Hand-over after the visit to a lifting-gear maker, for their site catalogue

They weld and assemble lifting gear and sell it to glazing contractors and hire firms. Those customers set curtain-wall glass with a crane and two glaziers, and have no mains power where the pane hangs. They need a cordless vacuum glass lifter that hangs from the crane hook. Expected volume is 300 a year.

**Load**
- Rated 800 kg. With the pane centred, the grip still holds twice that when the low-vacuum alarm sounds.
- Panes up to 4 x 2.4 m. Also panes down to 1.2 m square, up to 400 kg.
- No single failed cup, hose or pump may drop the pane.
- If power fails, an alarm sounds and the pane stays held for at least 5 minutes. It can then be let go by hand. One wrong press must not release it.

**Handling**
- Two glaziers bring a full-size pane from level to plumb, pushing no more than 200 N each at its edge. It locks at both ends.
- The pane turns full circle in its own plane and locks upright, level or on the diagonal.
- The locks hold a pane gripped 100 mm off centre.
- With the pane level, the hook is no more than 1 m above the glass. Headroom under the slab is short.

**Fit and duty**
- Takes a crane hook to DIN 15401 No. 1.6, or the eye of a 2 t sling.
- Stows in a van bed within 2.75 x 1.2 m and 0.4 m high. Mass up to 120 kg.
- 40 lifts a shift, then recharged within 10 hours.
- Outdoors in dry weather, 0 to 40 °C.

**Their shop**
The deburring drum takes nothing over 300 mm, and no sheet part longer than 150 times its thickness. Anything else is brushed by hand.

## Design

**What the brief asks of the structure**

The pane weighs 800 x 9.81 = 7.85 kN. With the lifter's frame the hook carries about 8.8 kN. Three cases govern: pane upright, pane level, and either one with half the grip lost.

**Design decisions**

1. **Eight 300 mm cups.** A cup seals inside a 146 mm radius, so at -80 kPa it pulls π x 0.146² x 80,000 = 5.4 kN. With friction of 0.5 on clean glass it holds 2.7 kN in shear. I set the alarm at -65 kPa, where shear falls to 2.2 kN. Eight cups then hold 17.4 kN in pure shear, or 2.2 times the pane. Six would hold only 1.7 times.

2. **Two separate circuits of four cups.** A torn cup empties its own circuit only. The other four carry 2.0 kN each, against 2.2 kN at the alarm, before the pane's lean is counted. Circuit 1 has the two outer cups and those of the short arms; circuit 2 has the inner and middle ones. With both long arms set alike, each is centred within 12 mm of the turning axis, so losing one hardly swings the pane.

3. **A cross frame with plug-in long arms.** Two parallel beams would support a big pane, but both would have to be shortened for a small one. With a cross, two arms pull out and four cups remain inside 1,020 x 1,020 mm. Self-sealing couplings close the hoses, and each circuit keeps two opposite cups.

4. **Arms of 50 x 4 mm square tube in S355.** With a centred pane, the worst case is upright on circuit 1, with the long arms level and fully out. The outer cup then bends the socket sideways across its inner bolt hole: 1.96 kN x 753 mm = 1.48 kN m on about 8,000 mm³, or 185 MPa. At the socket's mouth the solid 40 mm insert sees 1.25 kN m on about 10,100 mm³, or 124 MPa. The outer stage slides 30 mm either way on a hollow insert. Welded wear strips are dressed to each tube, so ordinary tube tolerances will do.

5. **A four-bar tilt linkage.** The hook must stand in front of the glass, because a 2.4 m pane reaches 1.2 m above its centre. I put it 868 mm up the pane and 188 mm off it.
   - A single pin just above the turntable, 172 mm off the glass, would put the hook 1,036 mm above a level pane. That breaks the headroom limit. The load would also rise 148 mm on the way to upright: 1.16 kJ, or about 0.8 kN m on average. Two glaziers at 1.2 m give 0.48 kN m.
   - A single pin that turns the arm through the same 87 degrees between my two hook positions would have to lie 89 mm off the glass, inside the hub plate.
   - Two pairs of links make that pivot without a pin there. The hook is 888 mm from the glass at the hub's centre when upright and 901 mm when level, so the load hardly rises.

6. **Links and pivots of 12 mm plate.** Resolving 8.8 kN along the links gives about 25 kN of push in the inner pair and 32 kN of pull in the outer. One outer link has 20 x 12 mm of steel beside its bush: 16,000 / 240 = 67 MPa. Outer links run on through axles. An axle at the inner links' feet would run into the spindle's cap, so the inner links run on flanged sleeves clamped to the cheeks.

7. **One pull-out pin locks both ends of the tilt.** Its shank stands behind an inner link when upright, and its collar behind an outer link when level. During a tilt it parks in a hole in the cheek.

8. **A 40 mm spindle under the hub plate.** Its flange bears on the plate's underside, so a level load presses it home and doesn't pull on its screws. With the pane upright, 7.85 kN acts 124 mm from the lower bush: 0.97 kN m, or 156 MPa in 42CrMo4 of 650 MPa yield. A cap on two M8 screws carries the level pane: 8.8 / 2 = 4.4 kN each, against a proof load of 21 kN.

9. **A sprung latch in eight slots.** Slots every 45 degrees give all the positions asked for. A pane 100 mm off centre turns with 785 N m, or 9.5 kN at the slots' 83 mm radius. That is 84 MPa of shear in the 12 mm tip and, 5 mm from its root, 9,500 x 5 / 170 = 280 MPa of bending, against 650 MPa yield.

10. **A lift arm of 70 x 4 mm tube.** With the pane upright, the moment just past the cheeks is 8.8 kN x 250 mm = 2.2 kN m, giving 104 MPa in bending. The crane hook takes hold of a 36 mm spool over a 25 mm pin.

11. **Cups that float.** Each hangs in a U-bracket with 10 mm of travel and a spring, and can rock, so all eight seat on a bowed pane.

12. **Frame tubes that hold air.** The hub's two cross tubes are closed and serve as reserves, each about 42 x 42 x 370 mm = 0.65 L. The handrail is circuit 1's manifold.

13. **Power that may fail.** Each circuit has its own 12 V, 28 L/min pump, relay and 5 A fuse. The valves are detented and stay as last set without current. A 9 V cell sounds the alarm if the supply is lost. Release takes two actions: unlatch green, then press red. A hand slide valve vents both circuits through 0.7 mm orifices. With the power off, one knock on its bare sleeve would start a slow release, so a spring clip fills the gap that the sleeve slides into, until it is pulled off.

14. **Everything electrical on the frame.** Four boxes hang round the hub: controls, pumps, charger and battery. Three cables loop between them over the arms, so nothing crosses the turntable. No two plugs on the relay board are alike.

**Making 300 a year**

- Plates, links and cheeks: laser-cut S355. The cheeks' pivot holes are reamed in line after welding, the links' in a jig.
- Tubes: sawn and drilled. The extension tubes are 283 and 288 mm long, so they fit the drum; the 310 mm outer inserts are brushed.
- Boxes: 1.5 mm sheet, folded. The drum's limit for it is 225 mm; the small boxes are 190 mm and go in, the 275 mm ones are brushed.
- Spindle, pins, sleeves and axles: turned from quenched and tempered 42CrMo4. Spindle and link bushes: turned phosphor bronze.
- Hand valve's clip: bent from 1 mm spring steel strip.
- Cup backplates: gravity die cast A356, since 2,400 a year justify a die. Cups: moulded NBR, clipped over the rim.
- Bought: pumps, valves, filters, battery, charger, switches, fittings and hoses.

**Assembly and service**

1. Weld the frame, arms, yoke and lift arm; ream, leak-test and coat.
2. Bolt the spindle under the hub plate, lower the yoke on it, bolt on the inner links and fit the cap.
3. Add the lift arm, axles, outer links and lock pin.
4. Plug in the long arms and hang the eight cups.
5. Fit out the boxes, hang them on their studs, then run hoses and cables. Put the battery in last, connect it and close the lids.
6. In service, a nipple greases the spindle. Slack in the control lid's leads lets it lift far enough to unplug them.

**Check against the brief**

- 800 kg, and twice that at the alarm: not shown yet. The upright pane leans 12 degrees away from the cups, so its weight pulls 1.66 kN off them as well as 7.67 kN along them: 17.4 / (7.67 + 1.66 / 2) = 2.05 times. That is barely enough, and gone if the friction is under 0.49 and not the 0.5 I assumed. It has to be measured before the doubled cup area below is fixed. Proof test to follow.
- 4 x 2.4 m panes: handling to be tested. 1.2 m panes at 400 kg: size met as drawn, cups within 1.02 m; four cups on half the load again grip 2.05 times, so this waits for the friction too.
- One failed cup, hose or pump: not shown. Even with a centred pane, four cups at the alarm hold only 1.02 times the load; to be tested. A pulled hand-release hose bleeds both circuits through their 0.7 mm orifices; the vacuum that the pumps then keep up has to be measured. Each circuit needs twice the cup area, so that it alone holds 2 x 1.02 = 2.04 times the pane, as the trade asks; mass, stowed size, the arms' length and stress, and the fit on a 1.2 m pane have to be worked out again. The model below doesn't have the doubled cup area, the ratchet puller or the guard at the arm's cheeks yet; these three, and the choice of the outer links' bushes, hold up its release.
- Alarm on power loss, and two-step release by the buttons: met. Hand release takes two actions as well: pull off the clip, then slide the sleeve. Five-minute hold and hand release: to be tested.
- Level to plumb: missed. The pane hangs level, but upright it leans atan(188/868) = 12 degrees. That is the price of a hook in front of the glass. Pushing the foot of a full-size pane in to plumb takes 7.85 kN x 188 mm / 2,068 mm = 0.71 kN, or 360 N each. A hook near enough for 200 N each, 0.4 x 2,068 / 7.85 = 105 mm off the glass, would run into the long arms. A ratchet puller has to draw the foot in instead; its hold on the pane and the building must be worked out, and so must the cups' grip against the 0.71 x 1.2 = 0.86 kN m with which it peels the pane off them.
- 200 N each: missed for those last 12 degrees. Over the tilt itself estimated at 170 N, to be tested.
- Turning and its locked positions: met. Rotation lock at 100 mm off centre: the latch's tip holds by calculation, the whole lock is to be tested. Tilt lock, about 14 kN: to be tested.
- Hook height: met, 901 mm.
- Stowed size: met as drawn, with the lift arm latched along the long arms, 2,400 x 1,020 x 352 mm.
- Mass: met as drawn, at an estimated 95 kg, to be weighed.
- Hook or sling: met. The 36 mm spool passes the hook's 45 mm mouth, and its 68 mm length takes the hook or a 60 mm wide sling.
- 40 lifts: a minute of pumping each at 6 A takes 4 Ah of 15; to be tested. Recharge at 3 A: 5 hours plus the taper, estimated under 8.
- Outdoors in dry weather, 0 to 40 °C: to be tested.

Weak spots, all still open:
- With a pane 100 mm off centre, the grip at the alarm falls to about 1.7 times the load. One circuit alone then needs more vacuum than the alarm level. The doubled cup area has to cover this case too.
- The outer links' bushes see 16,000 / (20 x 12.4) = 65 MPa. That is high, even for slow and greased bushes: longer ones, or a bronze rated for it, have to be chosen before release.
- The arm's cheeks pass the box lids by about 4 mm. A finger would be crushed there, or in the still smaller gap over the hub's tubes, so a guard has to keep hands out of both; its shape, clear of the arm at every tilt and turn, has yet to be worked out.
- The cup springs don't share out a hanging load; the glass's own sag does. For a stiff pane, the pull on the hardest-loaded cup has to be worked out against the 4.4 kN it holds at the alarm.

design.py (build123d, millimetres) builds the pieces and their assembly, and ends with product, the parts list, where each made piece names the folder of its shop programs. Its other words: bodies: what moves as one, the first standing still; joins: how the copies of a body hold; joints: a tree, each at 0 in the pose drawn; after: joints that move first; holds_by: the pair that keeps a setting, or hand, or load; stops: copies that meet at the end of a range; loops: pins that close a linkage; followers: pushed along until they touch; springs: their two ends; cables: drawn only; order: each copy with the way it comes from, and how far; show: about six seconds of the product at work; comes_out: pulls right out; yearly: how many are made in a year; spec: the ratings, loads, sizes and flows of such a product; turn: leaves its place by turning; drives: what moves each axis; tools: tool points with their payload. Part 1 of 4:

FILE: design.py
"""Cordless vacuum glass lifter, 800 kg: eight pads on a cross frame that turns on a spindle and tilts on a four-bar linkage."""

import math

from build123d import *


# x runs along the long arms. The hub, yoke and lift arm are laid out in u (along the lift arm), v (across it) and z.
HUB_ANGLE = -45
CHAMFER = 0.5
EDGE_BREAK = 0.2  # brushed onto the open edges of pieces that are too large to tumble
PRESS, STEEL_PRESS = 0.06, 0.04  # interference of the bronze bushes and of the steel one, on the diameter
RUN = 0.1  # play of a journal, on the diameter; pressing a bush in takes half of it
END_PLAY = 0.6  # outlasts the plates' tolerance, their coat and the pull of the welds
HARD_FILLET = 0.5  # inside corners of hardened pieces

# Threads
PITCH = {3: 0.5, 4: 0.7, 6: 1, 8: 1.25, 10: 1.5, 16: 2}
CLEARANCE = {3: 3.2, 4: 4.5, 8: 9, 10: 11}
PORT, PORT_PITCH, PORT_CORE = 9.73, 0.907, 8.8  # G1/8 to ISO 228, at every air port
DRILL_POINT = 118
CAST_FILLET = 3

# Frame
TUBE, TUBE_WALL, TUBE_R = 50, 4, 6
TUBE_Z = 90
TUBE_TOP = TUBE_Z + TUBE / 2
HUB_INSIDE = 320
HUB_FACE = HUB_INSIDE / 2 + TUBE
MITRE = 22.5
CROSS_CUT = 45
SOCKET_START = HUB_INSIDE / math.sqrt(2) + TUBE / 2 * math.tan(math.radians(MITRE))
SOCKET_END = 455
RESERVE_PORT_AT = 60  # each closed cross tube is the vacuum reserve of one circuit
HUB_PLATE, HUB_PLATE_Z, HUB_PLATE_GAP, HUB_PLATE_R = 10, 85, 0.1, 6
DRAIN, DRAIN_PITCH = (24, 3), 74  # two gaps in the weld along each side let water off the hub plate
INDEX_R, INDEX_COUNT, INDEX_SLOT = 83, 8, (18, 12.6)

# Extensions
MIDDLE_END, OUTER_START, OUTER_END = 738, 809, 1097
INSERT, INSERT_WALL, INSERT_R = 40, 5, 6
INSERT_DROP = 0.85  # an insert lies in a corner of its tube, this far off the axis both ways; the tube's seam is in the roof
WEAR_STRIP, STRIP_PITCH, STRIP_INSET = (100, 6, 1.5), 20, 2
INNER_INSERT = (350, 540)
OUTER_INSERT = (585, 895)
INNER_PAD_AT, MIDDLE_PAD_AT, OUTER_PAD_AT = (342, 378), 700, (1035, 1065)
BOLT_HOLE = 10.5
SPARE_HOLE_AT = 757
LOCK_SCREW, LOCK_HOLE, SOCKET_LOCK_LENGTH = 8, 8.5, 65
SOCKET_LOCK_AT = 424
SLIDE_LOCK_AT, SLIDE_STEP = 640, 30
WELD_NUT, WELD_NUT_PILOT = (14, 6.5), (10.4, 0.9)  # DIN 929 M8, under the middle tube
WELD_CHAMFER = 3  # inside the middle tube's mouth: the weld to its insert fills it and is dressed flush
PLUG_WELD_AT, PLUG_WELD_D = 520, 14  # a hole under the insert's tip, filled by a plug weld
TUBE_PLUG_DEPTH = 15

# Handrail: it is also the pad manifold of circuit 1
RAIL, RAIL_WALL, RAIL_BEND = 22, 2, 45
RAIL_Z, RAIL_OUT = 220, 381
RAIL_FRONT, RAIL_SIDE, RAIL_END = 200, 139, 145  # corners and end, measured along the straights from the hub's axes
RAIL_FRONT_U = (RAIL_OUT + RAIL_FRONT) / math.sqrt(2)
RAIL_PORT_AT, RAIL_FEED_AT = 108, 95
RAIL_PORT_HOLE = 8
PLUG_HEAD, PLUG_SPIGOT, PLUG_D, JOINER_BORE = 4, 10, 17.8, 12
NIPPLE_D, NIPPLE_LENGTH, NIPPLE_SPIGOT, NIPPLE_BORE, NIPPLE_TAP = 16, 18, (7.8, 2), 5, 9
POST_THICK, POST_BLEND, POST_LIP = 10, 7, 3
POST_HEIGHT = RAIL_Z - RAIL / 2 - TUBE_TOP

# Pads
PAD_D = 300
BACKPLATE_TOP, BACKPLATE_UNDER, BACKPLATE_R = 30, 18, 117
BARB, BARB_LAND, BARB_TOP = 1.5, 0.5, 25  # the ridge round the rim that the suction cup clips over
PAD_BOSS_R, PAD_BOSS_UNDER, PAD_BOSS_SLOPE = 36, 7, 10
WEB_ROOT, WEB_UNDER, WEB_R, LAND_SLOPE = 17.5, 19.5, 100, 3
RING_R, RING_DEPTH = (92, 102), 1
PAD_PORT_AT = 70
CUP_TOP, CUP_WALL_R, CUP_WAIST = 31, 131, (134, 19)
CUP_LIP = (4, 2)  # width, edge height
CUP_BEAD_R, CUP_BEAD_UNDER, CUP_HOLLOW = (104, 119), 3, (126, 13)  # bears on the glass under vacuum
CUP_CHANNELS, CUP_CHANNEL = 8, (5, 4)  # width and depth: they lead the vacuum across the bead to the lip
CUP_GRIP = 1.5  # the cup is moulded this much under the rim's radius, and seals on it stretched
BRACKET_THICK, BRACKET_BEND, BRACKET_INSIDE, BRACKET_LENGTH, BRACKET_EAR_R = 6, 8, 52, 66, 20
BRACKET_SCREWS, BRACKET_TAP = (48, 20), 16
PAD_FLOAT, PAD_SEATED, PAD_ROCK = 10, 8, 3
PAD_BUSH_D, PAD_BUSH_BORE, PAD_BUSH_LENGTH, PAD_BUSH_FLANGE, PAD_SLOT = 14, 10.2, 7.5, (28, 2), 14.3
PAD_BOLT, PAD_BOLT_LENGTH = 10, 70
PAD_WASHER = (8.4, 21, 4)  # DIN 7349 M8: it spans the bolt's undercut, so that the nut stands on full thread
PAD_SPRING = dict(wire=3, outer=24, active_coils=4.5, free_length=43, fitted_length=TUBE_Z - TUBE / 2 - BACKPLATE_TOP)
PAD_SPRING_SEAT = 25

# Spindle
SPINDLE_D, SPINDLE_PILOT, SPINDLE_FLANGE = 40, 44, (88, 10)
SPINDLE_HOLE, SPINDLE_BOLT_R, SPINDLE_BOLTS = 44.3, 33, 6
SPINDLE_BUSH_D, SPINDLE_BUSH_LENGTH, SPINDLE_BUSH_FLANGE = 46, 22, (52, 3)
CAP_D, CAP_THICK, CAP_SCREWS, CAP_TAP = 50, 8, 22, 20

# Yoke
PLATE = 12  # all plates of the yoke, the links and the lift arm
YOKE_Z = HUB_PLATE_Z + HUB_PLATE + SPINDLE_BUSH_FLANGE[1]
YOKE_BACK, YOKE_FRONT, CHEEK_V = -48, 108, 55
YOKE_CHEEK = ((YOKE_BACK, YOKE_Z), (YOKE_FRONT, YOKE_Z), (YOKE_FRONT, 244), (88, 262), (YOKE_BACK, 227))
PLATE_CORNER = 4
BOSS_D, BOSS_STEP, BOSS_HEIGHT, WELD_PLAY = 70, 66, 57, 0.3
GREASE_THREAD, GREASE_ANGLE = 6, 200  # the nipple feeds the room between the two bushes
SPINDLE_TOP = YOKE_Z + BOSS_HEIGHT + SPINDLE_BUSH_FLANGE[1] + END_PLAY

# Rotation latch
LATCH_D, LATCH_STEP, LATCH_HEIGHT, LATCH_BORE, LATCH_ROOF, LATCH_PLAY = 28, 25, 114, 18, 12, 0.2
LATCH_TRAVEL = 12
PLUNGER_TIP, PLUNGER_BODY, PLUNGER_GUIDE, PLUNGER_STEM = (12, 10), 62, (12.5, 31), (10, 72)  # diameter, length
KNOB_D, KNOB_THREAD = 32, 14
LATCH_SPRING = dict(wire=1.5, outer=16.5, active_coils=9, free_length=55, fitted_length=PLUNGER_GUIDE[1] + LATCH_TRAVEL)

# Tilt linkage: pivots as (u, z), with the pane upright. They keep the hook 885 to 905 from the centre of the rated load all the way,
# so that tilting takes 0.3 kN m at most, and 0.1 more for friction: 170 N for each of two glaziers at the edge of the pane.
INNER_FOOT, INNER_HEAD = Vector(4, 172), Vector(100, 325)
OUTER_FOOT, OUTER_HEAD = Vector(48, 149), Vector(200, 310)
TILT = 87.2  # brings the hook over the spindle, where the pane hangs level
INNER_LINK_WIDTH, OUTER_LINK_WIDTH = 40, 44
OUTER_LINK_END, OUTER_LINK_CORNER, OUTER_LINK_NOTCH = 24, 12, (92, 150, 175, 7)  # notch: start, end of the floor, end, depth
JOURNAL_D = 20
PIN_D, PIN_HEAD, PIN_HEAD_LAND, PIN_THREAD, PIN_KEY = 12, 22, 0.3, (10, 14), (6, 4.5)  # key: across flats, depth
PIN_LENGTH, PIN_NUT = 41.5, (16, 8.4)  # ISO 4032 M10
SLEEVE_FLANGE = (34, 3)  # each inner link runs on two sleeves, which the pins clamp to the cheeks
AXLE_TAP = 21
LINK_GAP = 2
LINK_BUSH_D, LINK_BUSH_FLANGE = 24, (32, LINK_GAP - END_PLAY)
WASHER = (10.5, 30, 2.5)  # ISO 7093 M10
STOP_RING_D, STOP_RING_ALONG = 36, 92
LUG_U = (-45, -25)
LOCK_PIN_D, LOCK_PIN_PLAY, LOCK_PIN_SHANK, LOCK_PIN_COLLAR, LOCK_PIN_HEAD = 20, 0.2, 31, (26, 16), (32, 14)
LOCK_PIN_GAP, LOCK_COLLAR_GAP, LOCK_PIN_LEAD, LOCK_PIN_TRAVEL = 0.6, 1, 1.5, 50
LOCK_BUSH_D = 30  # spreads the pin's load in the cheek: 14 kN with a flat pane 100 off centre
PARKING_AT, PARKING_D = Vector(88, 130), 20.5  # takes the lock pin during a tilt, clear of the links
DETENT_PLUNGER, DETENT_ENTRY, DETENT_BALL, DETENT_LIFT = (6, 15), (6.4, 15), 3.5, 1
DETENT_GROOVE = (3, 0.7)  # radius and depth

# Lift arm
ARM, ARM_WALL, ARM_R = 70, 4, 6
ARM_ROOT, ARM_LENGTH, ARM_DROOP = Vector(140, 317), 712, 4  # the arm slopes down toward the glass; its sizes run along it and above its axis
ARM_BEVEL = 30  # the underside is cut back at the tip, for the crane hook to seat
ARM_CAP, ARM_CAP_GAP = 4, 0.2
ARM_CHEEK_END, SPACER_R = 108, 3
ARM_NOSE = ((-48, 21), (-62, 13), (-62, -10))  # its top is cut down to the flange of the pivot sleeve, to swing past the boxes at any turn of the hub
ARM_CHEEK = ((20, ARM / 2), *ARM_NOSE, (-25, -ARM / 2), (ARM_CHEEK_END, -ARM / 2), (ARM_CHEEK_END, ARM / 2))
FORK = ((624, ARM / 2), (648, -ARM / 2), (696, -ARM / 2), (711, -107), (774, -107), (ARM_LENGTH + 4, ARM / 2))
HOOK_AT = Vector(868, 188)  # hanging free, an upright pane leans 12 degrees
HOOK_PIN_D, HOOK_PIN_NECK, HOOK_PIN_HEAD, HOOK_PIN_THREAD = 25, (28, 20), (36, 6), (16, 33)
HOOK_PIN_KEY = (12, 9)  # across flats and depth
CLIP_WIRE, CLIP_HOLE, CLIP_FROM_TIP = 3, 3.5, 6  # an R-clip backs up the nut
HOOK_WASHER = (17, 30, 3)  # ISO 7089 M16
SPOOL_D, SPOOL_PLAY = 36, 1.6  # takes a crane hook to DIN 15401 No. 1.6, or the eye of a 2 t sling
NAME_PLATE, NAME_PLATE_AT, NAME_PLATE_SCREWS = (92, 58, 1), 481, (82, 46)

# Boxes: x along the hub's side, y outward from it, z up from the box's underside
SHEET, BEND_R, SEAM = 1.5, 1.5, 0.25
BEND_OUT = BEND_R + SHEET
BOX_Z = 45
LARGE_BOX, SMALL_BOX, BOX_BEVEL = (275, 162, 105), (190, 110, 115), 25
BACK_LIP, FRONT_LIP, LID_SKIRT = 20, 34, 15
TOP_SCREW_AT, FRONT_SCREW_Z, LARGE_FRONT_SCREW_X, SMALL_FRONT_SCREW_X = (88, 11), 19, 110, 84
CLINCH_HOLE, STUD_HOLE, STANDOFF_HOLE, STANDOFF_HEIGHT = 5.4, 4, 4.2, 8
MOUNT_INSET, MOUNT_Z, MOUNT_HOLE, MOUNT_STUD = 11, TUBE_Z - BOX_Z, 8.5, 16
DOUBLER, DOUBLER_HOLE = (2 * (MOUNT_INSET - SHEET), TUBE - 2 * TUBE_R, 4), 7.5  # leads each stud's load into the end wall
GLAND_AT, GLAND_HOLE = (26, 74), 12.3
RATING_PLATE = (90, 62, 1)

# Control box
BUTTON_HOLE, BUTTON_Y, BUTTON_PITCH = 22.3, 108, 75  # 22 mm devices to IEC 60947-5-1
TOGGLE_AT, TOGGLE_HOLE = (-40, 86), 6.2
SWITCH_AT, SWITCH_BODY, SNAP_PLAY, SNAP_BARB = (-73, 50), 30, 0.4, 0.7
SECOND_SWITCH_AT = (100, 50)
METER_AT, METER_BODY = (32, 50), (91, 41)
# The slide valve lets go of the pane by hand when there is no power. Each circuit bleeds through a check valve with a 0.7 orifice, which a
# running pump outdoes: a knock on the sleeve, or a pulled hose
VENT_AT, VENT_LENGTH, VENT_SLEEVE, VENT_TRAVEL, VENT_HOLE = (95, 45), 42, (25, 22), 6, 2
RELEASE_CLIP, RELEASE_CLIP_TRAVEL = (5, 1, 2), 30  # clip: width and thickness of its strip, radius of its bends
GROMMET_AT, GROMMET_HOLE = ((50, 29), (24, 29)), 11
CELL_CASE, CELL_AT, CELL_STUDS = (33, 68, 20), (112, 105), 80  # holds the alarm's 9 V cell
BOARD, BOARD_AT, BOARD_SCREWS, BOARD_R = (120, 80, 1.6), (25, 85), (110, 70), 3
SOCKET_AT = dict(trunk=(52, -8), meter=(-14, -34), switch1=(-52, -16), toggle=(-52, 6), buzzer=(-41, 34), green=(-24, 34), red=(20, 34), switch2=(40, 34), cell=(54, 20))

# Inside the pump box
PUMP_AT, PUMP_FEET, PUMP_HEAD, PUMP_PORT_Y = (42, 124), (44, 70), (60, 74), (-16, 6)
PUMP_FEET_Y = -17
MANIFOLD, MANIFOLD_AT = (30, 90, 30), (110, 59)
GALLERY_Z, RESERVE_GALLERY, PAD_GALLERY, PORT_TAP = 18, 38, 41, 8  # height, and depths from the two ends
UNDER_PORTS = dict(reserve=26, second=-10, first=-29)
VALVE_PORTS, VALVE_PORT_D, VALVE_SCREWS, VALVE_BODY, M4_TAP = 20, 4, (10, 16.5), 22, 10
MANIFOLD_SCREWS = (20, 8)  # pitch across, place along
ELBOW_HOLE = 18
EXHAUST_AT, EXHAUST_HOLE = (88, 142), 10  # each pump blows out through the floor, so that damp air stays off the terminals
FILTER_BODY, FILTER_SCREWS, FILTER_Z = (36, 30, 26), (22, 10), 17
SIDE_FILTER_Y, FRONT_FILTER_X, FILTER_NOTCH = 121, -55, (80, 36)
TERMINAL, TERMINAL_STUDS, TERMINAL_EAR = (80, 30, 36), 92, 2

# Inside the battery and charger boxes
BATTERY, BATTERY_Y = (151, 98, 94), 57.5
INSULATOR = (50, 90, 0.5)  # under the lid, over the terminals
STRAP_WIDTH, STRAP_STUDS, STRAP_FOOT, STRAP_LINER = 25, 172, 6, 2
FUSE_AT, FUSE_BODY, FUSE_EAR = (83, 42), (22, 28, 12), 12
CHARGER, CHARGER_AT, CHARGER_STUDS, INLET = (120, 52, 34), (-33, 62), 66, (26, 14)

# Push-in fittings for 8 x 5 polyurethane hose
HOSE, HOSE_BORE, HOSE_GRIP, FITTING_D, FITTING_THREAD = 8, 5, 9, 14, 6.5
ELBOW_HIGH, ELBOW_REACH, STRAIGHT_HIGH, TEE_REACH, CHECK_HIGH, IN_LINE_REACH = 15, 20, 18, 18, 20, 24

UP = (Align.CENTER, Align.CENTER, Align.MIN)
DOWN = (Align.CENTER, Align.CENTER, Align.MAX)


# ---------------------------------------------------------------- the linkage, worked out

def heading(degrees):
    return Vector(1, 0).rotate(Axis.Z, degrees)


def angle_of(v):
    return math.degrees(math.atan2(v.Y, v.X))


INNER_LINK, OUTER_LINK = (INNER_HEAD - INNER_FOOT).length, (OUTER_HEAD - OUTER_FOOT).length
INNER_UPRIGHT, OUTER_UPRIGHT = angle_of(INNER_HEAD - INNER_FOOT), angle_of(OUTER_HEAD - OUTER_FOOT)


def flat_position():
    """Angles of the inner and outer links once the arm has turned through TILT, with the pane flat."""
    span = (OUTER_HEAD - INNER_HEAD).rotate(Axis.Z, TILT)
    base = OUTER_FOOT - span - INNER_FOOT
    opening = math.acos((INNER_LINK**2 + base.length**2 - OUTER_LINK**2) / (2 * INNER_LINK * base.length))
    inner = (angle_of(base) - math.degrees(opening)) % 360
    return inner, angle_of(INNER_FOOT + heading(inner) * INNER_LINK + span - OUTER_FOOT)


INNER_FLAT, OUTER_FLAT = flat_position()
LINK_SWING = INNER_FLAT - INNER_UPRIGHT
STOP_RING_AT = INNER_FOOT + heading(INNER_UPRIGHT) * STOP_RING_ALONG + heading(INNER_UPRIGHT - 90) * (INNER_LINK_WIDTH + STOP_RING_D) / 2


def lock_pin_place():
    """One hole serves both positions: the shank stands behind the inner link upright, the collar behind the outer link flat."""
    start = INNER_FOOT + heading(INNER_UPRIGHT + 90) * ((INNER_LINK_WIDTH + LOCK_PIN_D - LOCK_PIN_PLAY) / 2 + LOCK_PIN_GAP)
    behind = heading(OUTER_FLAT - 90)
    wanted = (OUTER_LINK_WIDTH + LOCK_PIN_COLLAR[0]) / 2 + LOCK_COLLAR_GAP
    return start + heading(INNER_UPRIGHT) * ((wanted - (start - OUTER_FOOT).dot(behind)) / heading(INNER_UPRIGHT).dot(behind))


LOCK_PIN_AT = lock_pin_place()


# ---------------------------------------------------------------- sketches and features that pieces share

def half_section(*corners, rounded=(), radius=CAST_FILLET):
    """Half the section of a round piece, from corners (r, z), or (r, z, chamfer). Those in rounded get a fillet."""
    points = []
    for k, corner in enumerate(corners):
        here = Vector(*corner[:2])
        if len(corner) == 3:
            points += [here + (Vector(*other[:2]) - here).normalized() * corner[2] for other in (corners[k - 1], corners[(k + 1) % len(corners)])]
        else:
            points.append(here)
    with BuildSketch(Plane.XZ) as section:
        Polygon(*points, align=None)
        for corner in rounded:
            fillet(section.vertices().sort_by_distance(corner)[0], radius)
    return section.sketch


def tube_section(size, wall, radius, x, drop=0):
    """Without a wall it is a solid bar's."""
    with BuildSketch(Plane.YZ.offset(x)) as section, Locations((-drop, -drop)):
        RectangleRounded(size, size, radius)
        if wall:
            RectangleRounded(size - 2 * wall, size - 2 * wall, radius - wall, mode=Mode.SUBTRACT)
    return section.sketch


def folded_section(plane, path, thickness=SHEET, radius=BEND_R):
    """The section of a bent sheet whose middle runs through the points of path."""
    path = [Vector(*p) for p in path]
    normals = [(b - a).normalized().rotate(Axis.Z, 90) for a, b in zip(path, path[1:])]
    pairs = list(zip([normals[0], *normals], [*normals, normals[-1]]))
    left, right = ([p + (m + n) * (side * thickness / 2 / (1 + m.dot(n))) for p, (m, n) in zip(path, pairs)] for side in (1, -1))
    with BuildSketch(plane) as section:
        Polygon(*right, *left[::-1], align=None)
        for k in range(1, len(path) - 1):
            inside, outside = (left, right) if pairs[k][0].cross(pairs[k][1]).Z > 0 else (right, left)
            fillet(section.vertices().sort_by_distance(inside[k])[0], radius)
            fillet(section.vertices().sort_by_distance(outside[k])[0], radius + thickness)
    return section.sketch


def plate_outline(corners):
    with BuildSketch() as outline:
        Polygon(*corners, align=None)
        fillet(outline.vertices(), PLATE_CORNER)
    return outline.sketch


def hexagon(flats, z=0):
    with BuildSketch(Plane.XY.offset(z)) as outline:
        RegularPolygon(flats / 2, 6, major_radius=False)
    return outline.sketch


def facing(at, z, x=None):
    """A place whose z axis points along z."""
    return Location(Plane(at, x_dir=x, z_dir=z))


def blind_depth(d, thread):
    """How deep the full diameter of a tap drill goes."""
    return thread + 2 * PITCH.get(d, PORT_PITCH)


def tap_drill(d):
    return PORT_CORE if d == PORT else math.ceil(round(10 * (d - PITCH[d]), 3)) / 10


def drilled(d, depth):
    """A blind hole that ends in the drill's point, from z = 0 downward."""
    with BuildPart() as hole:
        revolve(half_section((0, 0), (0, -depth - d / 2 / math.tan(math.radians(DRILL_POINT / 2))), (d / 2, -depth), (d / 2, 0)), Axis.Z)
    return hole.part


def tapped(d, thread, depth=None):
    """A blind tapped hole, from z = 0 downward."""
    with BuildPart() as hole:
        add(drilled(tap_drill(d), depth or blind_depth(d, thread)))
        Cylinder(d / 2, thread, align=DOWN)
    return hole.part


def key_socket(flats, depth):
    """A hexagon broached in a drilled hole, from z = 0 downward."""
    with BuildPart() as socket:
        add(drilled(*key_drill(flats, depth)))
        extrude(hexagon(flats), -depth)
    return socket.part


def key_drill(flats, depth):
    return flats + 0.2, depth + 1


def reamed(d, places):
    """Holes through a plate, with a lead-in on both faces."""
    with Locations(*[facing((at.X, at.Y, z), (0, 0, way)) for at in places for z, way in ((0, -1), (PLATE, 1))]):
        CounterSinkHole(d / 2, d / 2 + CHAMFER, PLATE, counter_sink_angle=90)


def sawn_ends(tube):
    """The two end faces of a tube that lies along x."""
    faces = tube.faces().sort_by(Axis.X)
    return faces[0], faces[-1]


def cross_holes(places, d=BOLT_HOLE):
    """Holes along y through a tube that lies along x."""
    with Locations(*[facing((x, 0, 0), (0, 1, 0)) for x in places]):
        Cylinder(d / 2, 2 * ARM, mode=Mode.SUBTRACT)


# ---------------------------------------------------------------- frame

def mitred_tube(start, end, start_mitre=0, end_mitre=0):
    """A frame tube along x. A mitre moves the cut along x by its tangent times y."""
    with BuildPart() as tube:
        extrude(tube_section(TUBE, TUBE_WALL, TUBE_R, start - TUBE), end - start + 2 * TUBE)
        split(bisect_by=Plane((start, 0, 0), z_dir=heading(-start_mitre)), keep=Keep.TOP)
        split(bisect_by=Plane((end, 0, 0), z_dir=heading(-end_mitre)), keep=Keep.BOTTOM)
    return tube.part


SIDE_TUBE_HALF = HUB_INSIDE / 2 - TUBE / 2 * math.tan(math.radians(MITRE))
CROSS_TUBE_HALF = HUB_INSIDE / 2 + TUBE / 2 * math.tan(math.radians(CROSS_CUT))


def make_hub_side_tube():
    with BuildPart() as tube:
        add(mitred_tube(-SIDE_TUBE_HALF, SIDE_TUBE_HALF, -MITRE, MITRE))
    return tube.part


def make_reserve_tube():
    with BuildPart() as tube:
        add(mitred_tube(-CROSS_TUBE_HALF, CROSS_TUBE_HALF, CROSS_CUT, -CROSS_CUT))
        fillet([edge for end in sawn_ends(tube) for edge in end.outer_wire().edges()], EDGE_BREAK)
        with Locations((RESERVE_PORT_AT, 0, 0)):
            Cylinder(PORT / 2, TUBE, align=DOWN, mode=Mode.SUBTRACT)
    return tube.part


def make_socket():
    """x is the distance from the hub's centre. It serves either way up."""
    with BuildPart() as socket:
        add(mitred_tube(SOCKET_START, SOCKET_END, MITRE))
        cross_holes(INNER_PAD_AT)
        with Locations((SOCKET_LOCK_AT, 0, 0)):
            Hole(LOCK_HOLE / 2)
    return socket.part


def make_hub_plate():
    """The index slots are chamfered on both faces; on top this also leads the latch plunger in."""
    with BuildPart() as plate:
        with BuildSketch():
            RectangleRounded(HUB_INSIDE - 2 * HUB_PLATE_GAP, HUB_INSIDE - 2 * HUB_PLATE_GAP, HUB_PLATE_R)
            with PolarLocations(INDEX_R, INDEX_COUNT):
                SlotOverall(*INDEX_SLOT, mode=Mode.SUBTRACT)
            with PolarLocations(HUB_INSIDE / 2, 4), GridLocations(0, DRAIN_PITCH, 1, 2):
                SlotOverall(DRAIN[0], 2 * DRAIN[1], rotation=90, mode=Mode.SUBTRACT)
        extrude(amount=HUB_PLATE)
        chamfer([edge for face in plate.faces().filter_by(Plane.XY) for rim in face.inner_wires() for edge in rim.edges()], CHAMFER)
        Hole(SPINDLE_HOLE / 2)
        with PolarLocations(SPINDLE_BOLT_R, SPINDLE_BOLTS):
            Hole(10 / 2)  # M10
    return plate.part


def make_rail_post():
    """Its head blends into the handrail."""
    with BuildPart() as post:
        with BuildSketch() as outline:
            Rectangle(TUBE, POST_HEIGHT, align=(Align.CENTER, Align.MIN))
            with Locations((0, POST_HEIGHT)):
                Rectangle(TUBE + 2 * (POST_BLEND + 1), POST_LIP, align=(Align.CENTER, Align.MAX))
            fillet(outline.vertices().group_by(Axis.Y)[1].sort_by(Axis.X)[1:3], POST_BLEND)
        extrude(amount=POST_THICK)
    return post.part


def rail_path(side):
    """Corners of one half of the handrail, from the joiner to the open end. side 1 is the rear half, -1 its mirror image."""
    start = heading(HUB_ANGLE) * RAIL_FRONT_U + heading(HUB_ANGLE + 90) * PLUG_HEAD / 2
    corners = [start, Vector(RAIL_OUT, -RAIL_FRONT), Vector(RAIL_OUT, RAIL_SIDE), Vector(RAIL_SIDE, RAIL_OUT), Vector(-RAIL_END, RAIL_OUT)]
    return corners if side > 0 else [Vector(-p.Y, -p.X) for p in corners]


def rail_ports(side):
    """The port for the long arm's outer pad, the port for the short arm's pad and, in the front half, the feed."""
    if side > 0:
        return [Vector(RAIL_OUT, RAIL_PORT_AT), Vector(RAIL_PORT_AT, RAIL_OUT)]
    return [Vector(-RAIL_OUT, -RAIL_PORT_AT), Vector(-RAIL_PORT_AT, -RAIL_OUT), Vector(RAIL_FEED_AT, -RAIL_OUT)]


def handrail(side):
    corners = rail_path(side)
    with BuildPart() as rail:
        with BuildLine() as path:
            FilletPolyline(*corners, radius=RAIL_BEND)
        with BuildSketch(Plane(corners[0], z_dir=corners[1] - corners[0])):
            Circle(RAIL / 2)
            Circle(RAIL / 2 - RAIL_WALL, mode=Mode.SUBTRACT)
        sweep(path=path.wire())
        with Locations(*rail_ports(side)):
            Cylinder(RAIL_PORT_HOLE / 2, RAIL, align=DOWN, mode=Mode.SUBTRACT)
    return rail.part


def make_rear_handrail():
    return handrail(1)


def make_front_handrail():
    return handrail(-1)


def make_rail_plug():
    with BuildPart() as plug:
        revolve(half_section((0, -PLUG_SPIGOT), (PLUG_D / 2, -PLUG_SPIGOT, CHAMFER), (PLUG_D / 2, 0), (RAIL / 2, 0), (RAIL / 2, PLUG_HEAD, 2), (0, PLUG_HEAD)), Axis.Z)
    return plug.part


def make_rail_joiner():
    """Joins the two halves of the handrail, and lets the air through"""
    collar, end, bore = PLUG_HEAD / 2, PLUG_HEAD / 2 + PLUG_SPIGOT, JOINER_BORE / 2
    with BuildPart() as joiner:
        revolve(half_section((bore, -end), (PLUG_D / 2, -end, CHAMFER), (PLUG_D / 2, -collar), (RAIL / 2, -collar), (RAIL / 2, collar), (PLUG_D / 2, collar), (PLUG_D / 2, end, CHAMFER), (bore, end)), Axis.Z)
    return joiner.part


def make_rail_nipple():
    spigot_d, spigot = NIPPLE_SPIGOT
    with BuildPart() as nipple:
        revolve(half_section((0, -spigot), (spigot_d / 2, -spigot), (spigot_d / 2, 0), (NIPPLE_D / 2, 0), (NIPPLE_D / 2, NIPPLE_LENGTH, CHAMFER), (0, NIPPLE_LENGTH)), Axis.Z)
        Hole(NIPPLE_BORE / 2)
        with Locations((0, 0, NIPPLE_LENGTH)):
            add(tapped(PORT, NIPPLE_TAP), mode=Mode.SUBTRACT)
    return nipple.part


# ---------------------------------------------------------------- extensions (x is the distance from the hub's centre)

def make_middle_tube():
    with BuildPart() as tube:
        extrude(tube_section(TUBE, TUBE_WALL, TUBE_R, SOCKET_END), MIDDLE_END - SOCKET_END)
        chamfer(tube.faces().sort_by(Axis.X)[0].inner_wires()[0].edges(), WELD_CHAMFER)
        cross_holes([MIDDLE_PAD_AT])
        for x, d in ((PLUG_WELD_AT, PLUG_WELD_D), (SLIDE_LOCK_AT, BOLT_HOLE)):
            with Locations((x, 0, 0)):
                Cylinder(d / 2, TUBE, align=DOWN, mode=Mode.SUBTRACT)
    return tube.part


def make_inner_insert():
    """Round-cornered square bar. Its tail is forked round the inner pad's bolt, so that the arm comes off with the lock screw alone."""
    with BuildPart() as insert:
        extrude(tube_section(INSERT, 0, INSERT_R, INNER_INSERT[0], INSERT_DROP), INNER_INSERT[1] - INNER_INSERT[0])
        with BuildSketch(Plane.XZ), Locations((INNER_INSERT[0], 0)):
            SlotCenterToCenter(2 * (INNER_PAD_AT[1] - INNER_INSERT[0]), BOLT_HOLE)
        extrude(amount=INSERT, both=True, mode=Mode.SUBTRACT)
        with Locations((SOCKET_LOCK_AT, 0, 0)):
            Hole(LOCK_HOLE / 2)
    return insert.part


def make_wear_strip():
    with BuildPart() as strip:
        Box(*WEAR_STRIP, align=(Align.MIN, Align.CENTER, Align.MIN))
    return strip.part


def make_outer_tube():
    with BuildPart() as tube:
        extrude(tube_section(TUBE, TUBE_WALL, TUBE_R, OUTER_START), OUTER_END - OUTER_START)
        cross_holes(OUTER_PAD_AT)
    return tube.part


def make_outer_insert():
    """Slides in the middle tube, captive on the middle pad's bolt, with three lock holes underneath."""
    with BuildPart() as insert:
        extrude(tube_section(INSERT, INSERT_WALL, INSERT_R, OUTER_INSERT[0], INSERT_DROP), OUTER_INSERT[1] - OUTER_INSERT[0])
        with BuildSketch(Plane.XZ), Locations((MIDDLE_PAD_AT, 0)):
            SlotOverall(2 * SLIDE_STEP + BOLT_HOLE, BOLT_HOLE)
        extrude(amount=INSERT, both=True, mode=Mode.SUBTRACT)
        cross_holes([SPARE_HOLE_AT])
        with Locations((SLIDE_LOCK_AT, 0, 0)), GridLocations(SLIDE_STEP, 0, 3, 1):
            Cylinder(LOCK_HOLE / 2, INSERT, align=DOWN, mode=Mode.SUBTRACT)
    return insert.part


def make_tube_plug():
    inside = TUBE - 2 * TUBE_WALL
    with BuildPart() as plug:
        with BuildSketch():
            RectangleRounded(inside, inside, TUBE_R - TUBE_WALL)
        extrude(amount=-TUBE_PLUG_DEPTH)
        with Locations((0, 0, -3)):
            Box(inside - 5, inside - 5, TUBE_PLUG_DEPTH, align=DOWN, mode=Mode.SUBTRACT)
    return plug.part


# ---------------------------------------------------------------- pads (z = 0 is the glass)

BACKPLATE_WEB = ((PAD_BOSS_R, PAD_BOSS_UNDER), (PAD_BOSS_R + PAD_BOSS_SLOPE, WEB_ROOT), (WEB_R, WEB_UNDER))
BACKPLATE_RIM = ((BACKPLATE_R, BACKPLATE_UNDER, 1), (BACKPLATE_R, BARB_TOP - BARB_LAND - BARB), (BACKPLATE_R + BARB, BARB_TOP - BARB_LAND), (BACKPLATE_R + BARB, BARB_TOP), (BACKPLATE_R, BARB_TOP))


def make_pad_backplate():
    ring_floor = BACKPLATE_TOP - RING_DEPTH
    with BuildPart() as plate:
        revolve(half_section(
            (0, PAD_BOSS_UNDER), *BACKPLATE_WEB, (WEB_R + LAND_SLOPE, BACKPLATE_UNDER), *BACKPLATE_RIM,
            (BACKPLATE_R, ring_floor - RING_DEPTH), (RING_R[1] + RING_DEPTH, ring_floor - RING_DEPTH), (RING_R[1], ring_floor), (RING_R[0] + RING_DEPTH, ring_floor),
            (RING_R[0], BACKPLATE_TOP), (0, BACKPLATE_TOP), rounded=BACKPLATE_WEB), Axis.Z)
        with Locations((0, PAD_PORT_AT, 0)):
            Hole(PORT / 2)
        with Locations((0, 0, BACKPLATE_TOP)), GridLocations(*BRACKET_SCREWS, 2, 2):
            add(tapped(8, BRACKET_TAP), mode=Mode.SUBTRACT)
    return plate.part


def cup_section():
    lip_r, (lip, lip_edge) = PAD_D / 2, CUP_LIP
    return half_section(
        (CUP_BEAD_R[0] + 2, CUP_BEAD_UNDER), (CUP_BEAD_R[1], CUP_BEAD_UNDER), CUP_HOLLOW, (lip_r - lip, 0), (lip_r, 0), (lip_r, lip_edge), CUP_WAIST,
        (CUP_WALL_R, CUP_TOP, 2), (BACKPLATE_R - CUP_GRIP, CUP_TOP, 1), *[(r - CUP_GRIP, *rest) for r, *rest in BACKPLATE_RIM[::-1]], (CUP_BEAD_R[0], BACKPLATE_UNDER))


def make_suction_cup():
    with BuildPart() as cup:
        revolve(cup_section(), Axis.Z)
        with Locations((0, 0, CUP_BEAD_UNDER)), PolarLocations(CUP_BEAD_R[0], CUP_CHANNELS):
            Box(CUP_HOLLOW[0] - CUP_BEAD_R[0], *CUP_CHANNEL, align=(Align.MIN, Align.CENTER, Align.MIN), mode=Mode.SUBTRACT)
    return cup.part


def make_pad_bracket():
    leg, floor = (BRACKET_INSIDE + BRACKET_THICK) / 2, BACKPLATE_TOP + BRACKET_THICK / 2
    top, shoulder = TUBE_Z + BRACKET_EAR_R, BACKPLATE_TOP + 2 * (BRACKET_THICK + BRACKET_BEND)
    with BuildPart() as bracket:
        extrude(folded_section(Plane.YZ, [(-leg, top), (-leg, floor), (leg, floor), (leg, top)], BRACKET_THICK, BRACKET_BEND), BRACKET_LENGTH / 2, both=True)
        with BuildSketch(Plane.XZ):
            with BuildLine():
                ear = CenterArc((0, TUBE_Z), BRACKET_EAR_R, 20, 140)
                half = BRACKET_LENGTH / 2
                Polyline(ear @ 1, (-half, shoulder), (-half, 0), (half, 0), (half, shoulder), ear @ 0)
            make_face()
            with Locations((0, TUBE_Z - PAD_FLOAT / 2)):
                SlotCenterToCenter(PAD_FLOAT - (PAD_SLOT - PAD_BUSH_D), PAD_SLOT, rotation=90, mode=Mode.SUBTRACT)
        extrude(amount=BRACKET_INSIDE, both=True, mode=Mode.INTERSECT)
        Hole(PAD_SPRING_SEAT / 2)
        with GridLocations(*BRACKET_SCREWS, 2, 2):
            Hole(CLEARANCE[8] / 2)
    return bracket.part


def flanged_bush(bore, d, length, flange_d, flange):
    """The flange stands on z = 0 and the body reaches down."""
    with BuildPart() as bush:
        revolve(half_section((bore / 2, -length, CHAMFER), (d / 2, -length, CHAMFER), (d / 2, 0), (flange_d / 2, 0), (flange_d / 2, flange, CHAMFER), (bore / 2, flange, CHAMFER)), Axis.Z)
    return bush.part


def make_pad_bush():
    return flanged_bush(PAD_BUSH_BORE, PAD_BUSH_D, PAD_BUSH_LENGTH, *PAD_BUSH_FLANGE)


def coil_spring(wire, outer, fitted_length, **_):
    """The room that the coils fill as fitted"""
    with BuildPart() as spring:
        Cylinder(outer / 2, fitted_length, align=UP)
        Hole(outer / 2 - wire)
    return spring.part


def make_pad_spring():
    return coil_spring(**PAD_SPRING)


# ---------------------------------------------------------------- spindle, yoke and rotation latch

def make_spindle():
    """z = 0 bears on the underside of the hub plate."""
    (flange_d, flange), pilot, top = SPINDLE_FLANGE, HUB_PLATE - 1, SPINDLE_TOP - HUB_PLATE_Z
    journal = (SPINDLE_D - RUN) / 2
    with BuildPart() as spindle:
        revolve(half_section((0, -flange), (flange_d / 2, -flange, 1), (flange_d / 2, 0), (SPINDLE_PILOT / 2, 0), (SPINDLE_PILOT / 2, pilot, CHAMFER), (journal, pilot), (journal, top, 1), (0, top)), Axis.Z)
        fillet(spindle.edges().filter_by(GeomType.CIRCLE).filter_by_position(Axis.Z, pilot, pilot).sort_by(SortBy.RADIUS)[0], 1.2)
        with PolarLocations(SPINDLE_BOLT_R, SPINDLE_BOLTS):
            Hole(CLEARANCE[10] / 2)
        with Locations((0, 0, top)), GridLocations(0, CAP_SCREWS, 1, 2):
            add(tapped(8, CAP_TAP), mode=Mode.SUBTRACT)
    return spindle.part


def make_spindle_cap():
    with BuildPart() as cap:
        revolve(half_section((0, 0), (CAP_D / 2, 0, CHAMFER), (CAP_D / 2, CAP_THICK, 1), (0, CAP_THICK)), Axis.Z)
        with GridLocations(0, CAP_SCREWS, 1, 2):
            Hole(CLEARANCE[8] / 2)
    return cap.part


def make_spindle_bush():
    return flanged_bush(SPINDLE_D, SPINDLE_BUSH_D + PRESS, SPINDLE_BUSH_LENGTH, *SPINDLE_BUSH_FLANGE)


def make_yoke_base():
    with BuildPart() as base:
        with Locations((YOKE_BACK, 0, 0)):
            Box(YOKE_FRONT - YOKE_BACK, 2 * CHEEK_V, PLATE, align=(Align.MIN, Align.CENTER, Align.MIN))
        Hole((BOSS_STEP + WELD_PLAY) / 2)
        with Locations((INDEX_R, 0, 0)):
            Hole((LATCH_STEP + WELD_PLAY) / 2)
    return base.part


GREASE_SEAT = facing(heading(GREASE_ANGLE) * BOSS_D / 2 + Vector(0, 0, BOSS_HEIGHT / 2), heading(GREASE_ANGLE))


def make_yoke_boss():
    bore = SPINDLE_BUSH_D / 2
    with BuildPart() as boss:
        revolve(half_section((bore, 0, CHAMFER), (BOSS_STEP / 2, 0, CHAMFER), (BOSS_STEP / 2, PLATE), (BOSS_D / 2, PLATE), (BOSS_D / 2, BOSS_HEIGHT, 1), (bore, BOSS_HEIGHT, CHAMFER)), Axis.Z)
        with Locations(GREASE_SEAT):
            Cylinder(GREASE_THREAD / 2, BOSS_D / 2, align=DOWN, mode=Mode.SUBTRACT)  # M6
    return boss.part


def cheek(corners, pins, axle, outside):
    """A cheek in (u, z). The pins' heads are sunk flush in the face at z = outside, where the outer link sweeps past."""
    with BuildPart() as plate:
        extrude(plate_outline(corners), PLATE, dir=(0, 0, 1))
        with Locations(*[facing((p.X, p.Y, outside), (0, 0, 1 if outside else -1)) for p in pins]):
            CounterSinkHole(PIN_D / 2, PIN_HEAD / 2, counter_sink_angle=90)
        reamed(JOURNAL_D, [axle])
    return plate.part


def make_near_yoke_cheek():
    at = LOCK_PIN_AT
    with BuildPart() as plate:
        add(cheek(YOKE_CHEEK, [INNER_FOOT, STOP_RING_AT], OUTER_FOOT, PLATE))
        with Locations(facing(at, (0, 0, -1))):
            CounterSinkHole(LOCK_BUSH_D / 2, LOCK_BUSH_D / 2 + CHAMFER, counter_sink_angle=90)
        with Locations(facing((at.X, at.Y, PLATE / 2), (-1, 0, 0))):
            Cylinder(DETENT_PLUNGER[0] / 2, at.X - YOKE_BACK, align=UP, mode=Mode.SUBTRACT)  # M6
        with Locations(facing((YOKE_BACK, at.Y, PLATE / 2), (-1, 0, 0))):
            add(drilled(*DETENT_ENTRY), mode=Mode.SUBTRACT)
        with Locations(PARKING_AT):
            Hole(PARKING_D / 2)
    return plate.part


def make_far_yoke_cheek():
    return cheek(YOKE_CHEEK, [INNER_FOOT, STOP_RING_AT], OUTER_FOOT, 0)


def make_stop_lug():
    """The inner link lies on its sloping top when the pane is flat."""
    edge = INNER_FOOT + heading(INNER_FLAT + 90) * INNER_LINK_WIDTH / 2
    top = [(u, edge.Y + (u - edge.X) * math.tan(math.radians(INNER_FLAT))) for u in LUG_U]
    with BuildPart() as lug:
        with BuildSketch():
            Polygon(*[(u, YOKE_Z + PLATE) for u in LUG_U], *top[::-1], align=None)
        extrude(amount=PLATE)
    return lug.part


def make_latch_housing():
    bore, neck, roof = LATCH_BORE / 2, (PLUNGER_STEM[0] + LATCH_PLAY) / 2, LATCH_HEIGHT - LATCH_ROOF
    with BuildPart() as housing:
        revolve(half_section((bore, 0, CHAMFER), (LATCH_STEP / 2, 0, CHAMFER), (LATCH_STEP / 2, PLATE), (LATCH_D / 2, PLATE), (LATCH_D / 2, LATCH_HEIGHT, 1), (neck, LATCH_HEIGHT), (neck, roof), (bore, roof)), Axis.Z)
    return housing.part


PLUNGER_TOP = PLUNGER_BODY + PLUNGER_GUIDE[1] + PLUNGER_STEM[1]


def make_latch_plunger():
    """z = 0 is the shoulder that lands on the hub plate."""
    tip, body, guide, stem = PLUNGER_TIP[0] / 2, (LATCH_BORE - LATCH_PLAY) / 2, PLUNGER_GUIDE[0] / 2, PLUNGER_STEM[0] / 2
    guide_top = PLUNGER_BODY + PLUNGER_GUIDE[1]
    with BuildPart() as plunger:
        revolve(half_section(
            (0, -PLUNGER_TIP[1]), (tip, -PLUNGER_TIP[1], 1), (tip, 0), (body, 0, CHAMFER), (body, PLUNGER_BODY, CHAMFER), (guide, PLUNGER_BODY),
            (guide, guide_top), (stem, guide_top), (stem, PLUNGER_TOP, 1), (0, PLUNGER_TOP), rounded=[(tip, 0), (guide, PLUNGER_BODY)], radius=HARD_FILLET), Axis.Z)
    return plunger.part


def make_latch_spring():
    return coil_spring(**LATCH_SPRING)


def make_latch_knob():
    with BuildPart() as knob:
        with Locations((0, 0, KNOB_D / 2 - 3)):
            Sphere(KNOB_D / 2)
        split(bisect_by=Plane.XY)
        Cylinder(PLUNGER_STEM[0] / 2, KNOB_THREAD + 2, align=UP, mode=Mode.SUBTRACT)
    return knob.part


# ---------------------------------------------------------------- tilt linkage

def make_inner_link():
    with BuildPart() as link:
        with BuildSketch(), Locations((INNER_LINK / 2, 0)):
            SlotCenterToCenter(INNER_LINK, INNER_LINK_WIDTH)
        extrude(amount=PLATE)
        reamed(LINK_BUSH_D, [Vector(), Vector(INNER_LINK, 0)])
    return link.part


def make_outer_link():
    half, (start, floor_end, end, depth) = OUTER_LINK_WIDTH / 2, OUTER_LINK_NOTCH
    with BuildPart() as link:
        with BuildSketch() as outline:
            with Locations((OUTER_LINK / 2, 0)):
                Rectangle(OUTER_LINK + 2 * OUTER_LINK_END, OUTER_LINK_WIDTH)
            chamfer(outline.vertices(), OUTER_LINK_CORNER)
            Polygon((start, half), (start, half - depth), (floor_end, half - depth), (end, half), align=None, mode=Mode.SUBTRACT)
            fillet(outline.vertices().sort_by_distance((start, half - depth))[0], PLATE_CORNER)
        extrude(amount=PLATE)
        reamed(LINK_BUSH_D, [Vector(), Vector(OUTER_LINK, 0)])
    return link.part


def make_link_bush():
    return flanged_bush(JOURNAL_D, LINK_BUSH_D + PRESS, PLATE, *LINK_BUSH_FLANGE)


JOURNAL_LENGTH = LINK_GAP + PLATE + END_PLAY
SLEEVE_LENGTH = SLEEVE_FLANGE[1] + JOURNAL_LENGTH
AXLE_HALF = CHEEK_V + PLATE + JOURNAL_LENGTH


def make_pivot_pin():
    """A fitted countersunk bolt; z = 0 is the flush face of its head. Its nut is tightened to 55 N m."""
    head, shank, (thread, length) = PIN_HEAD / 2 - PIN_HEAD_LAND, (PIN_D - RUN / 2) / 2, PIN_THREAD
    with BuildPart() as pin:
        revolve(half_section(
            (0, -PIN_LENGTH), (thread / 2, -PIN_LENGTH, 1), (thread / 2, length - PIN_LENGTH), (shank, length - PIN_LENGTH, CHAMFER),
            (shank, shank - PIN_HEAD / 2), (head, -PIN_HEAD_LAND), (head, 0), (0, 0)), Axis.Z)
        add(key_socket(*PIN_KEY), mode=Mode.SUBTRACT)
    return pin.part


def make_pivot_sleeve():
    return flanged_bush(PIN_D, JOURNAL_D - RUN, JOURNAL_LENGTH, *SLEEVE_FLANGE)


def make_link_axle():
    journal = (JOURNAL_D - RUN) / 2
    with BuildPart() as axle:
        revolve(half_section((0, -AXLE_HALF), (journal, -AXLE_HALF, CHAMFER), (journal, AXLE_HALF, CHAMFER), (0, AXLE_HALF)), Axis.Z)
        with Locations(*[facing((0, 0, side * AXLE_HALF), (0, 0, side)) for side in (1, -1)]):
            add(tapped(10, AXLE_TAP), mode=Mode.SUBTRACT)
    return axle.part


def sleeve(bore, d, length):
    with BuildPart() as ring:
        revolve(half_section((bore / 2, 0, CHAMFER), (d / 2, 0, 1), (d / 2, length, 1), (bore / 2, length, CHAMFER)), Axis.Z)
    return ring.part


def make_stop_ring():
    return sleeve(PIN_D, STOP_RING_D, SLEEVE_LENGTH)


def make_lock_bush():
    """The ball plunger reaches through its wall, and keeps it in the cheek."""
    with BuildPart() as bush:
        add(flanged_bush(LOCK_PIN_D, LOCK_BUSH_D + STEEL_PRESS, PLATE, *SLEEVE_FLANGE))
        with Locations(facing((0, 0, -PLATE / 2), (-1, 0, 0))):
            Cylinder(DETENT_ENTRY[0] / 2, LOCK_BUSH_D, align=UP, mode=Mode.SUBTRACT)
    return bush.part


def make_tilt_lock_pin():
    """z = 0 is the collar's face against the bush. Shank and collar have lead-ins that draw a link home."""
    shank, (collar_d, collar), (head_d, head), (groove_r, groove) = (LOCK_PIN_D - LOCK_PIN_PLAY) / 2, LOCK_PIN_COLLAR, LOCK_PIN_HEAD, DETENT_GROOVE
    with BuildPart() as pin:
        revolve(half_section(
            (0, -LOCK_PIN_SHANK), (shank, -LOCK_PIN_SHANK, LOCK_PIN_LEAD), (shank, 0), (collar_d / 2, 0, LOCK_PIN_LEAD), (collar_d / 2, collar),
            (head_d / 2, collar, 1), (head_d / 2, collar + head, 1), (0, collar + head), rounded=[(shank, 0), (collar_d / 2, collar)], radius=HARD_FILLET), Axis.Z)
        with Locations((0, 0, -PLATE / 2)):
            Torus(shank - groove + groove_r, groove_r, mode=Mode.SUBTRACT)
    return pin.part


def make_ball_plunger():
    """z = 0 is the tip of its ball."""
    d, length = DETENT_PLUNGER
    with BuildPart() as body:
        revolve(half_section((DETENT_BALL / 2 + 0.05, DETENT_LIFT), (d / 2, DETENT_LIFT, CHAMFER), (d / 2, DETENT_LIFT + length), (0, DETENT_LIFT + length), (0, length - 3), (DETENT_BALL / 2 + 0.05, length - 3)), Axis.Z)
        extrude(hexagon(3, DETENT_LIFT + length), -3, mode=Mode.SUBTRACT)
    return body.part


def make_plunger_ball():
    with BuildPart() as ball:
        Sphere(DETENT_BALL / 2, align=UP)
    return ball.part

# ---------------------------------------------------------------- lift arm (x runs along it from its root)

def on_arm(at):
    """A point (u, z) in the arm's own coordinates."""
    return (at - ARM_ROOT).rotate(Axis.Z, ARM_DROOP)


ARM_PIN_AT, ARM_AXLE_AT, ARM_HOOK_AT = on_arm(INNER_HEAD), on_arm(OUTER_HEAD), on_arm(HOOK_AT)
ARM_CUT_BACK = ARM * math.tan(math.radians(ARM_BEVEL))
SPACER = (CHEEK_V - ARM / 2, ARM)


def make_lift_arm_tube():
    with BuildPart() as tube:
        extrude(tube_section(ARM, ARM_WALL, ARM_R, 0), ARM_LENGTH + 1)
        split(bisect_by=Plane((ARM_LENGTH, 0, ARM / 2), z_dir=(ARM, 0, -ARM_CUT_BACK)), keep=Keep.BOTTOM)
        root, tip = sawn_ends(tube)
        fillet(root.outer_wire().edges() + tip.edges(), EDGE_BREAK)
        with Locations((0, 0, ARM_AXLE_AT.Y)):
            cross_holes([ARM_AXLE_AT.X], JOURNAL_D)
        with Locations((NAME_PLATE_AT, 0, 0)), GridLocations(*NAME_PLATE_SCREWS, 2, 2):
            Cylinder(3 / 2, ARM, align=UP, mode=Mode.SUBTRACT)  # M3
    return tube.part


def make_arm_cap():
    size = ARM - 2 * ARM_WALL - ARM_CAP_GAP
    with BuildPart() as cap:
        with BuildSketch():
            RectangleRounded(size, size, ARM_R - ARM_WALL)
        extrude(amount=ARM_CAP)
    return cap.part


def make_arm_spacer():
    """Round-edged flat bar: the welds to the tube and the cheek lie in the seams that its edges leave."""
    with BuildPart() as spacer:
        with BuildSketch(Plane.YZ):
            RectangleRounded(*SPACER, SPACER_R)
        extrude(amount=ARM_CHEEK_END)
        with Locations((0, 0, ARM_AXLE_AT.Y)):
            cross_holes([ARM_AXLE_AT.X], JOURNAL_D)
    return spacer.part


def make_near_arm_cheek():
    return cheek(ARM_CHEEK, [ARM_PIN_AT], ARM_AXLE_AT, PLATE)


def make_far_arm_cheek():
    return cheek(ARM_CHEEK, [ARM_PIN_AT], ARM_AXLE_AT, 0)


def make_fork_plate():
    with BuildPart() as plate:
        extrude(plate_outline(FORK), PLATE, dir=(0, 0, 1))
        reamed(HOOK_PIN_D, [ARM_HOOK_AT])
    return plate.part


HOOK_GRIP = ARM + 2 * PLATE + END_PLAY
CLIP_Z = CLIP_FROM_TIP - HOOK_GRIP - HOOK_PIN_THREAD[1]


def make_hook_pin():
    (neck_d, neck), (head_d, head), (thread, length), journal = HOOK_PIN_NECK, HOOK_PIN_HEAD, HOOK_PIN_THREAD, (HOOK_PIN_D - RUN) / 2
    with BuildPart() as pin:
        revolve(half_section(
            (0, -HOOK_GRIP - length), (thread / 2, -HOOK_GRIP - length, 1.5), (thread / 2, -HOOK_GRIP), (journal, -HOOK_GRIP, CHAMFER),
            (journal, 0), (neck_d / 2, 0), (neck_d / 2, neck), (head_d / 2, neck, CHAMFER), (head_d / 2, neck + head, 2), (0, neck + head)), Axis.Z)
        with Locations((0, 0, neck + head)):
            add(key_socket(*HOOK_PIN_KEY), mode=Mode.SUBTRACT)
        with Locations(facing((0, 0, CLIP_Z), (1, 0, 0))):
            Cylinder(CLIP_HOLE / 2, 2 * thread, mode=Mode.SUBTRACT)
    return pin.part


def make_hook_clip():
    """Its straight leg lies along x through the pin, and its bent leg grips the thread."""
    apex = (HOOK_PIN_THREAD[0] + CLIP_WIRE) / math.sqrt(2)
    corners = [(16, 0), (-32, 0), (-32, apex), (-19, apex), (-9, apex - 9), (0, apex), (9, apex - 9), (16, apex - 4)]
    with BuildPart() as clip:
        with BuildLine() as path:
            FilletPolyline(*corners, radius=CLIP_WIRE + 1)
        with BuildSketch(Plane.YZ.offset(corners[0][0])):
            Circle(CLIP_WIRE / 2)
        sweep(path=path.wire())
    return clip.part


def make_hook_spool():
    return sleeve(HOOK_PIN_D, SPOOL_D, ARM - SPOOL_PLAY)


def make_name_plate():
    with BuildPart() as plate:
        with BuildSketch():
            RectangleRounded(*NAME_PLATE[:2], 2)
            with GridLocations(*NAME_PLATE_SCREWS, 2, 2):
                Circle(CLEARANCE[3] / 2, mode=Mode.SUBTRACT)
        extrude(amount=NAME_PLATE[2])
    return plate.part


def make_rating_plate():
    with BuildPart() as plate:
        with BuildSketch():
            RectangleRounded(*RATING_PLATE[:2], 2)
        extrude(amount=RATING_PLATE[2])
    return plate.part


# ---------------------------------------------------------------- boxes
# Each place below lies on the outside of a wall, with z pointing out of the box.

def on_floor(x, y):
    return facing((x, y, 0), (0, 0, -1), (1, 0, 0))


def on_back(x, z):
    return facing((x, 0, z), (0, -1, 0), (1, 0, 0))


def on_front(box, x, z):
    return facing((x, box[1] - SHEET, z), (0, 1, 0), (-1, 0, 0))


def on_end(box, side, y, z):
    return facing((side * box[0] / 2, y, z), (side, 0, 0), (0, side, 0))


def on_lid(x, y, box=LARGE_BOX):
    return Pos(x, y, box[2])


def inside(place):
    """The same spot on the other face of the sheet."""
    return place * Pos(0, 0, -SHEET) * Rot(180, 0, 0)


def pierce(places, d):
    with Locations(*places):
        Cylinder(d / 2, SHEET, align=DOWN, mode=Mode.SUBTRACT)


def window(places, width, height):
    with Locations(*places):
        Box(width, height, SHEET, align=DOWN, mode=Mode.SUBTRACT)


def front_screws(box):
    x = LARGE_FRONT_SCREW_X if box == LARGE_BOX else SMALL_FRONT_SCREW_X
    return [on_front(box, side * x, FRONT_SCREW_Z) for side in (1, -1)]


def mounts(box):
    return [on_back(side * (box[0] / 2 - MOUNT_INSET), MOUNT_Z) for side in (1, -1)]


TOP_SCREWS = [Pos(side * TOP_SCREW_AT[0], TOP_SCREW_AT[1], LARGE_BOX[2] - SHEET) for side in (1, -1)]
TERMINAL_SEATS = [on_back(side * TERMINAL_STUDS / 2, GLAND_AT[1]) for side in (1, -1)]
BOARD_SEATS = [on_floor(BOARD_AT[0] + p.position.X, BOARD_AT[1] + p.position.Y) for p in GridLocations(*BOARD_SCREWS, 2, 2)]
CELL_SEATS = [on_floor(CELL_AT[0], CELL_AT[1] + side * CELL_STUDS / 2) for side in (1, -1)]
GROMMET_SEATS = [*[on_end(LARGE_BOX, -1, *at) for at in GROMMET_AT], on_floor(*SWITCH_AT)]
PUMP_SEATS = [on_floor(side * PUMP_AT[0] + p.position.X, PUMP_AT[1] + PUMP_FEET_Y + p.position.Y) for side in (1, -1) for p in GridLocations(*PUMP_FEET, 2, 2)]
MANIFOLD_SEATS = [on_floor(side * MANIFOLD_AT[0] + way * MANIFOLD_SCREWS[0] / 2, MANIFOLD_AT[1] + MANIFOLD_SCREWS[1]) for side in (1, -1) for way in (1, -1)]
EXHAUST_SEATS = [on_floor(side * EXHAUST_AT[0], EXHAUST_AT[1]) for side in (1, -1)]
FILTER_SEATS = [on_end(LARGE_BOX, 1, SIDE_FILTER_Y, FILTER_Z), on_front(LARGE_BOX, FRONT_FILTER_X, FILTER_Z)]
FILTER_NUT_SEATS = [seat * Pos(side * FILTER_SCREWS[0] / 2, FILTER_SCREWS[1], 0) for seat in FILTER_SEATS for side in (1, -1)]
STRAP_SEATS = [on_floor(side * STRAP_STUDS / 2, BATTERY_Y) for side in (1, -1)]
FUSE_SEAT = on_end(SMALL_BOX, -1, *FUSE_AT)
CHARGER_SEATS = [on_floor(CHARGER_AT[0], CHARGER_AT[1] + side * CHARGER_STUDS / 2) for side in (1, -1)]
BUTTON_SEATS = [on_lid(k * BUTTON_PITCH, BUTTON_Y) for k in (-1, 0, 1)]
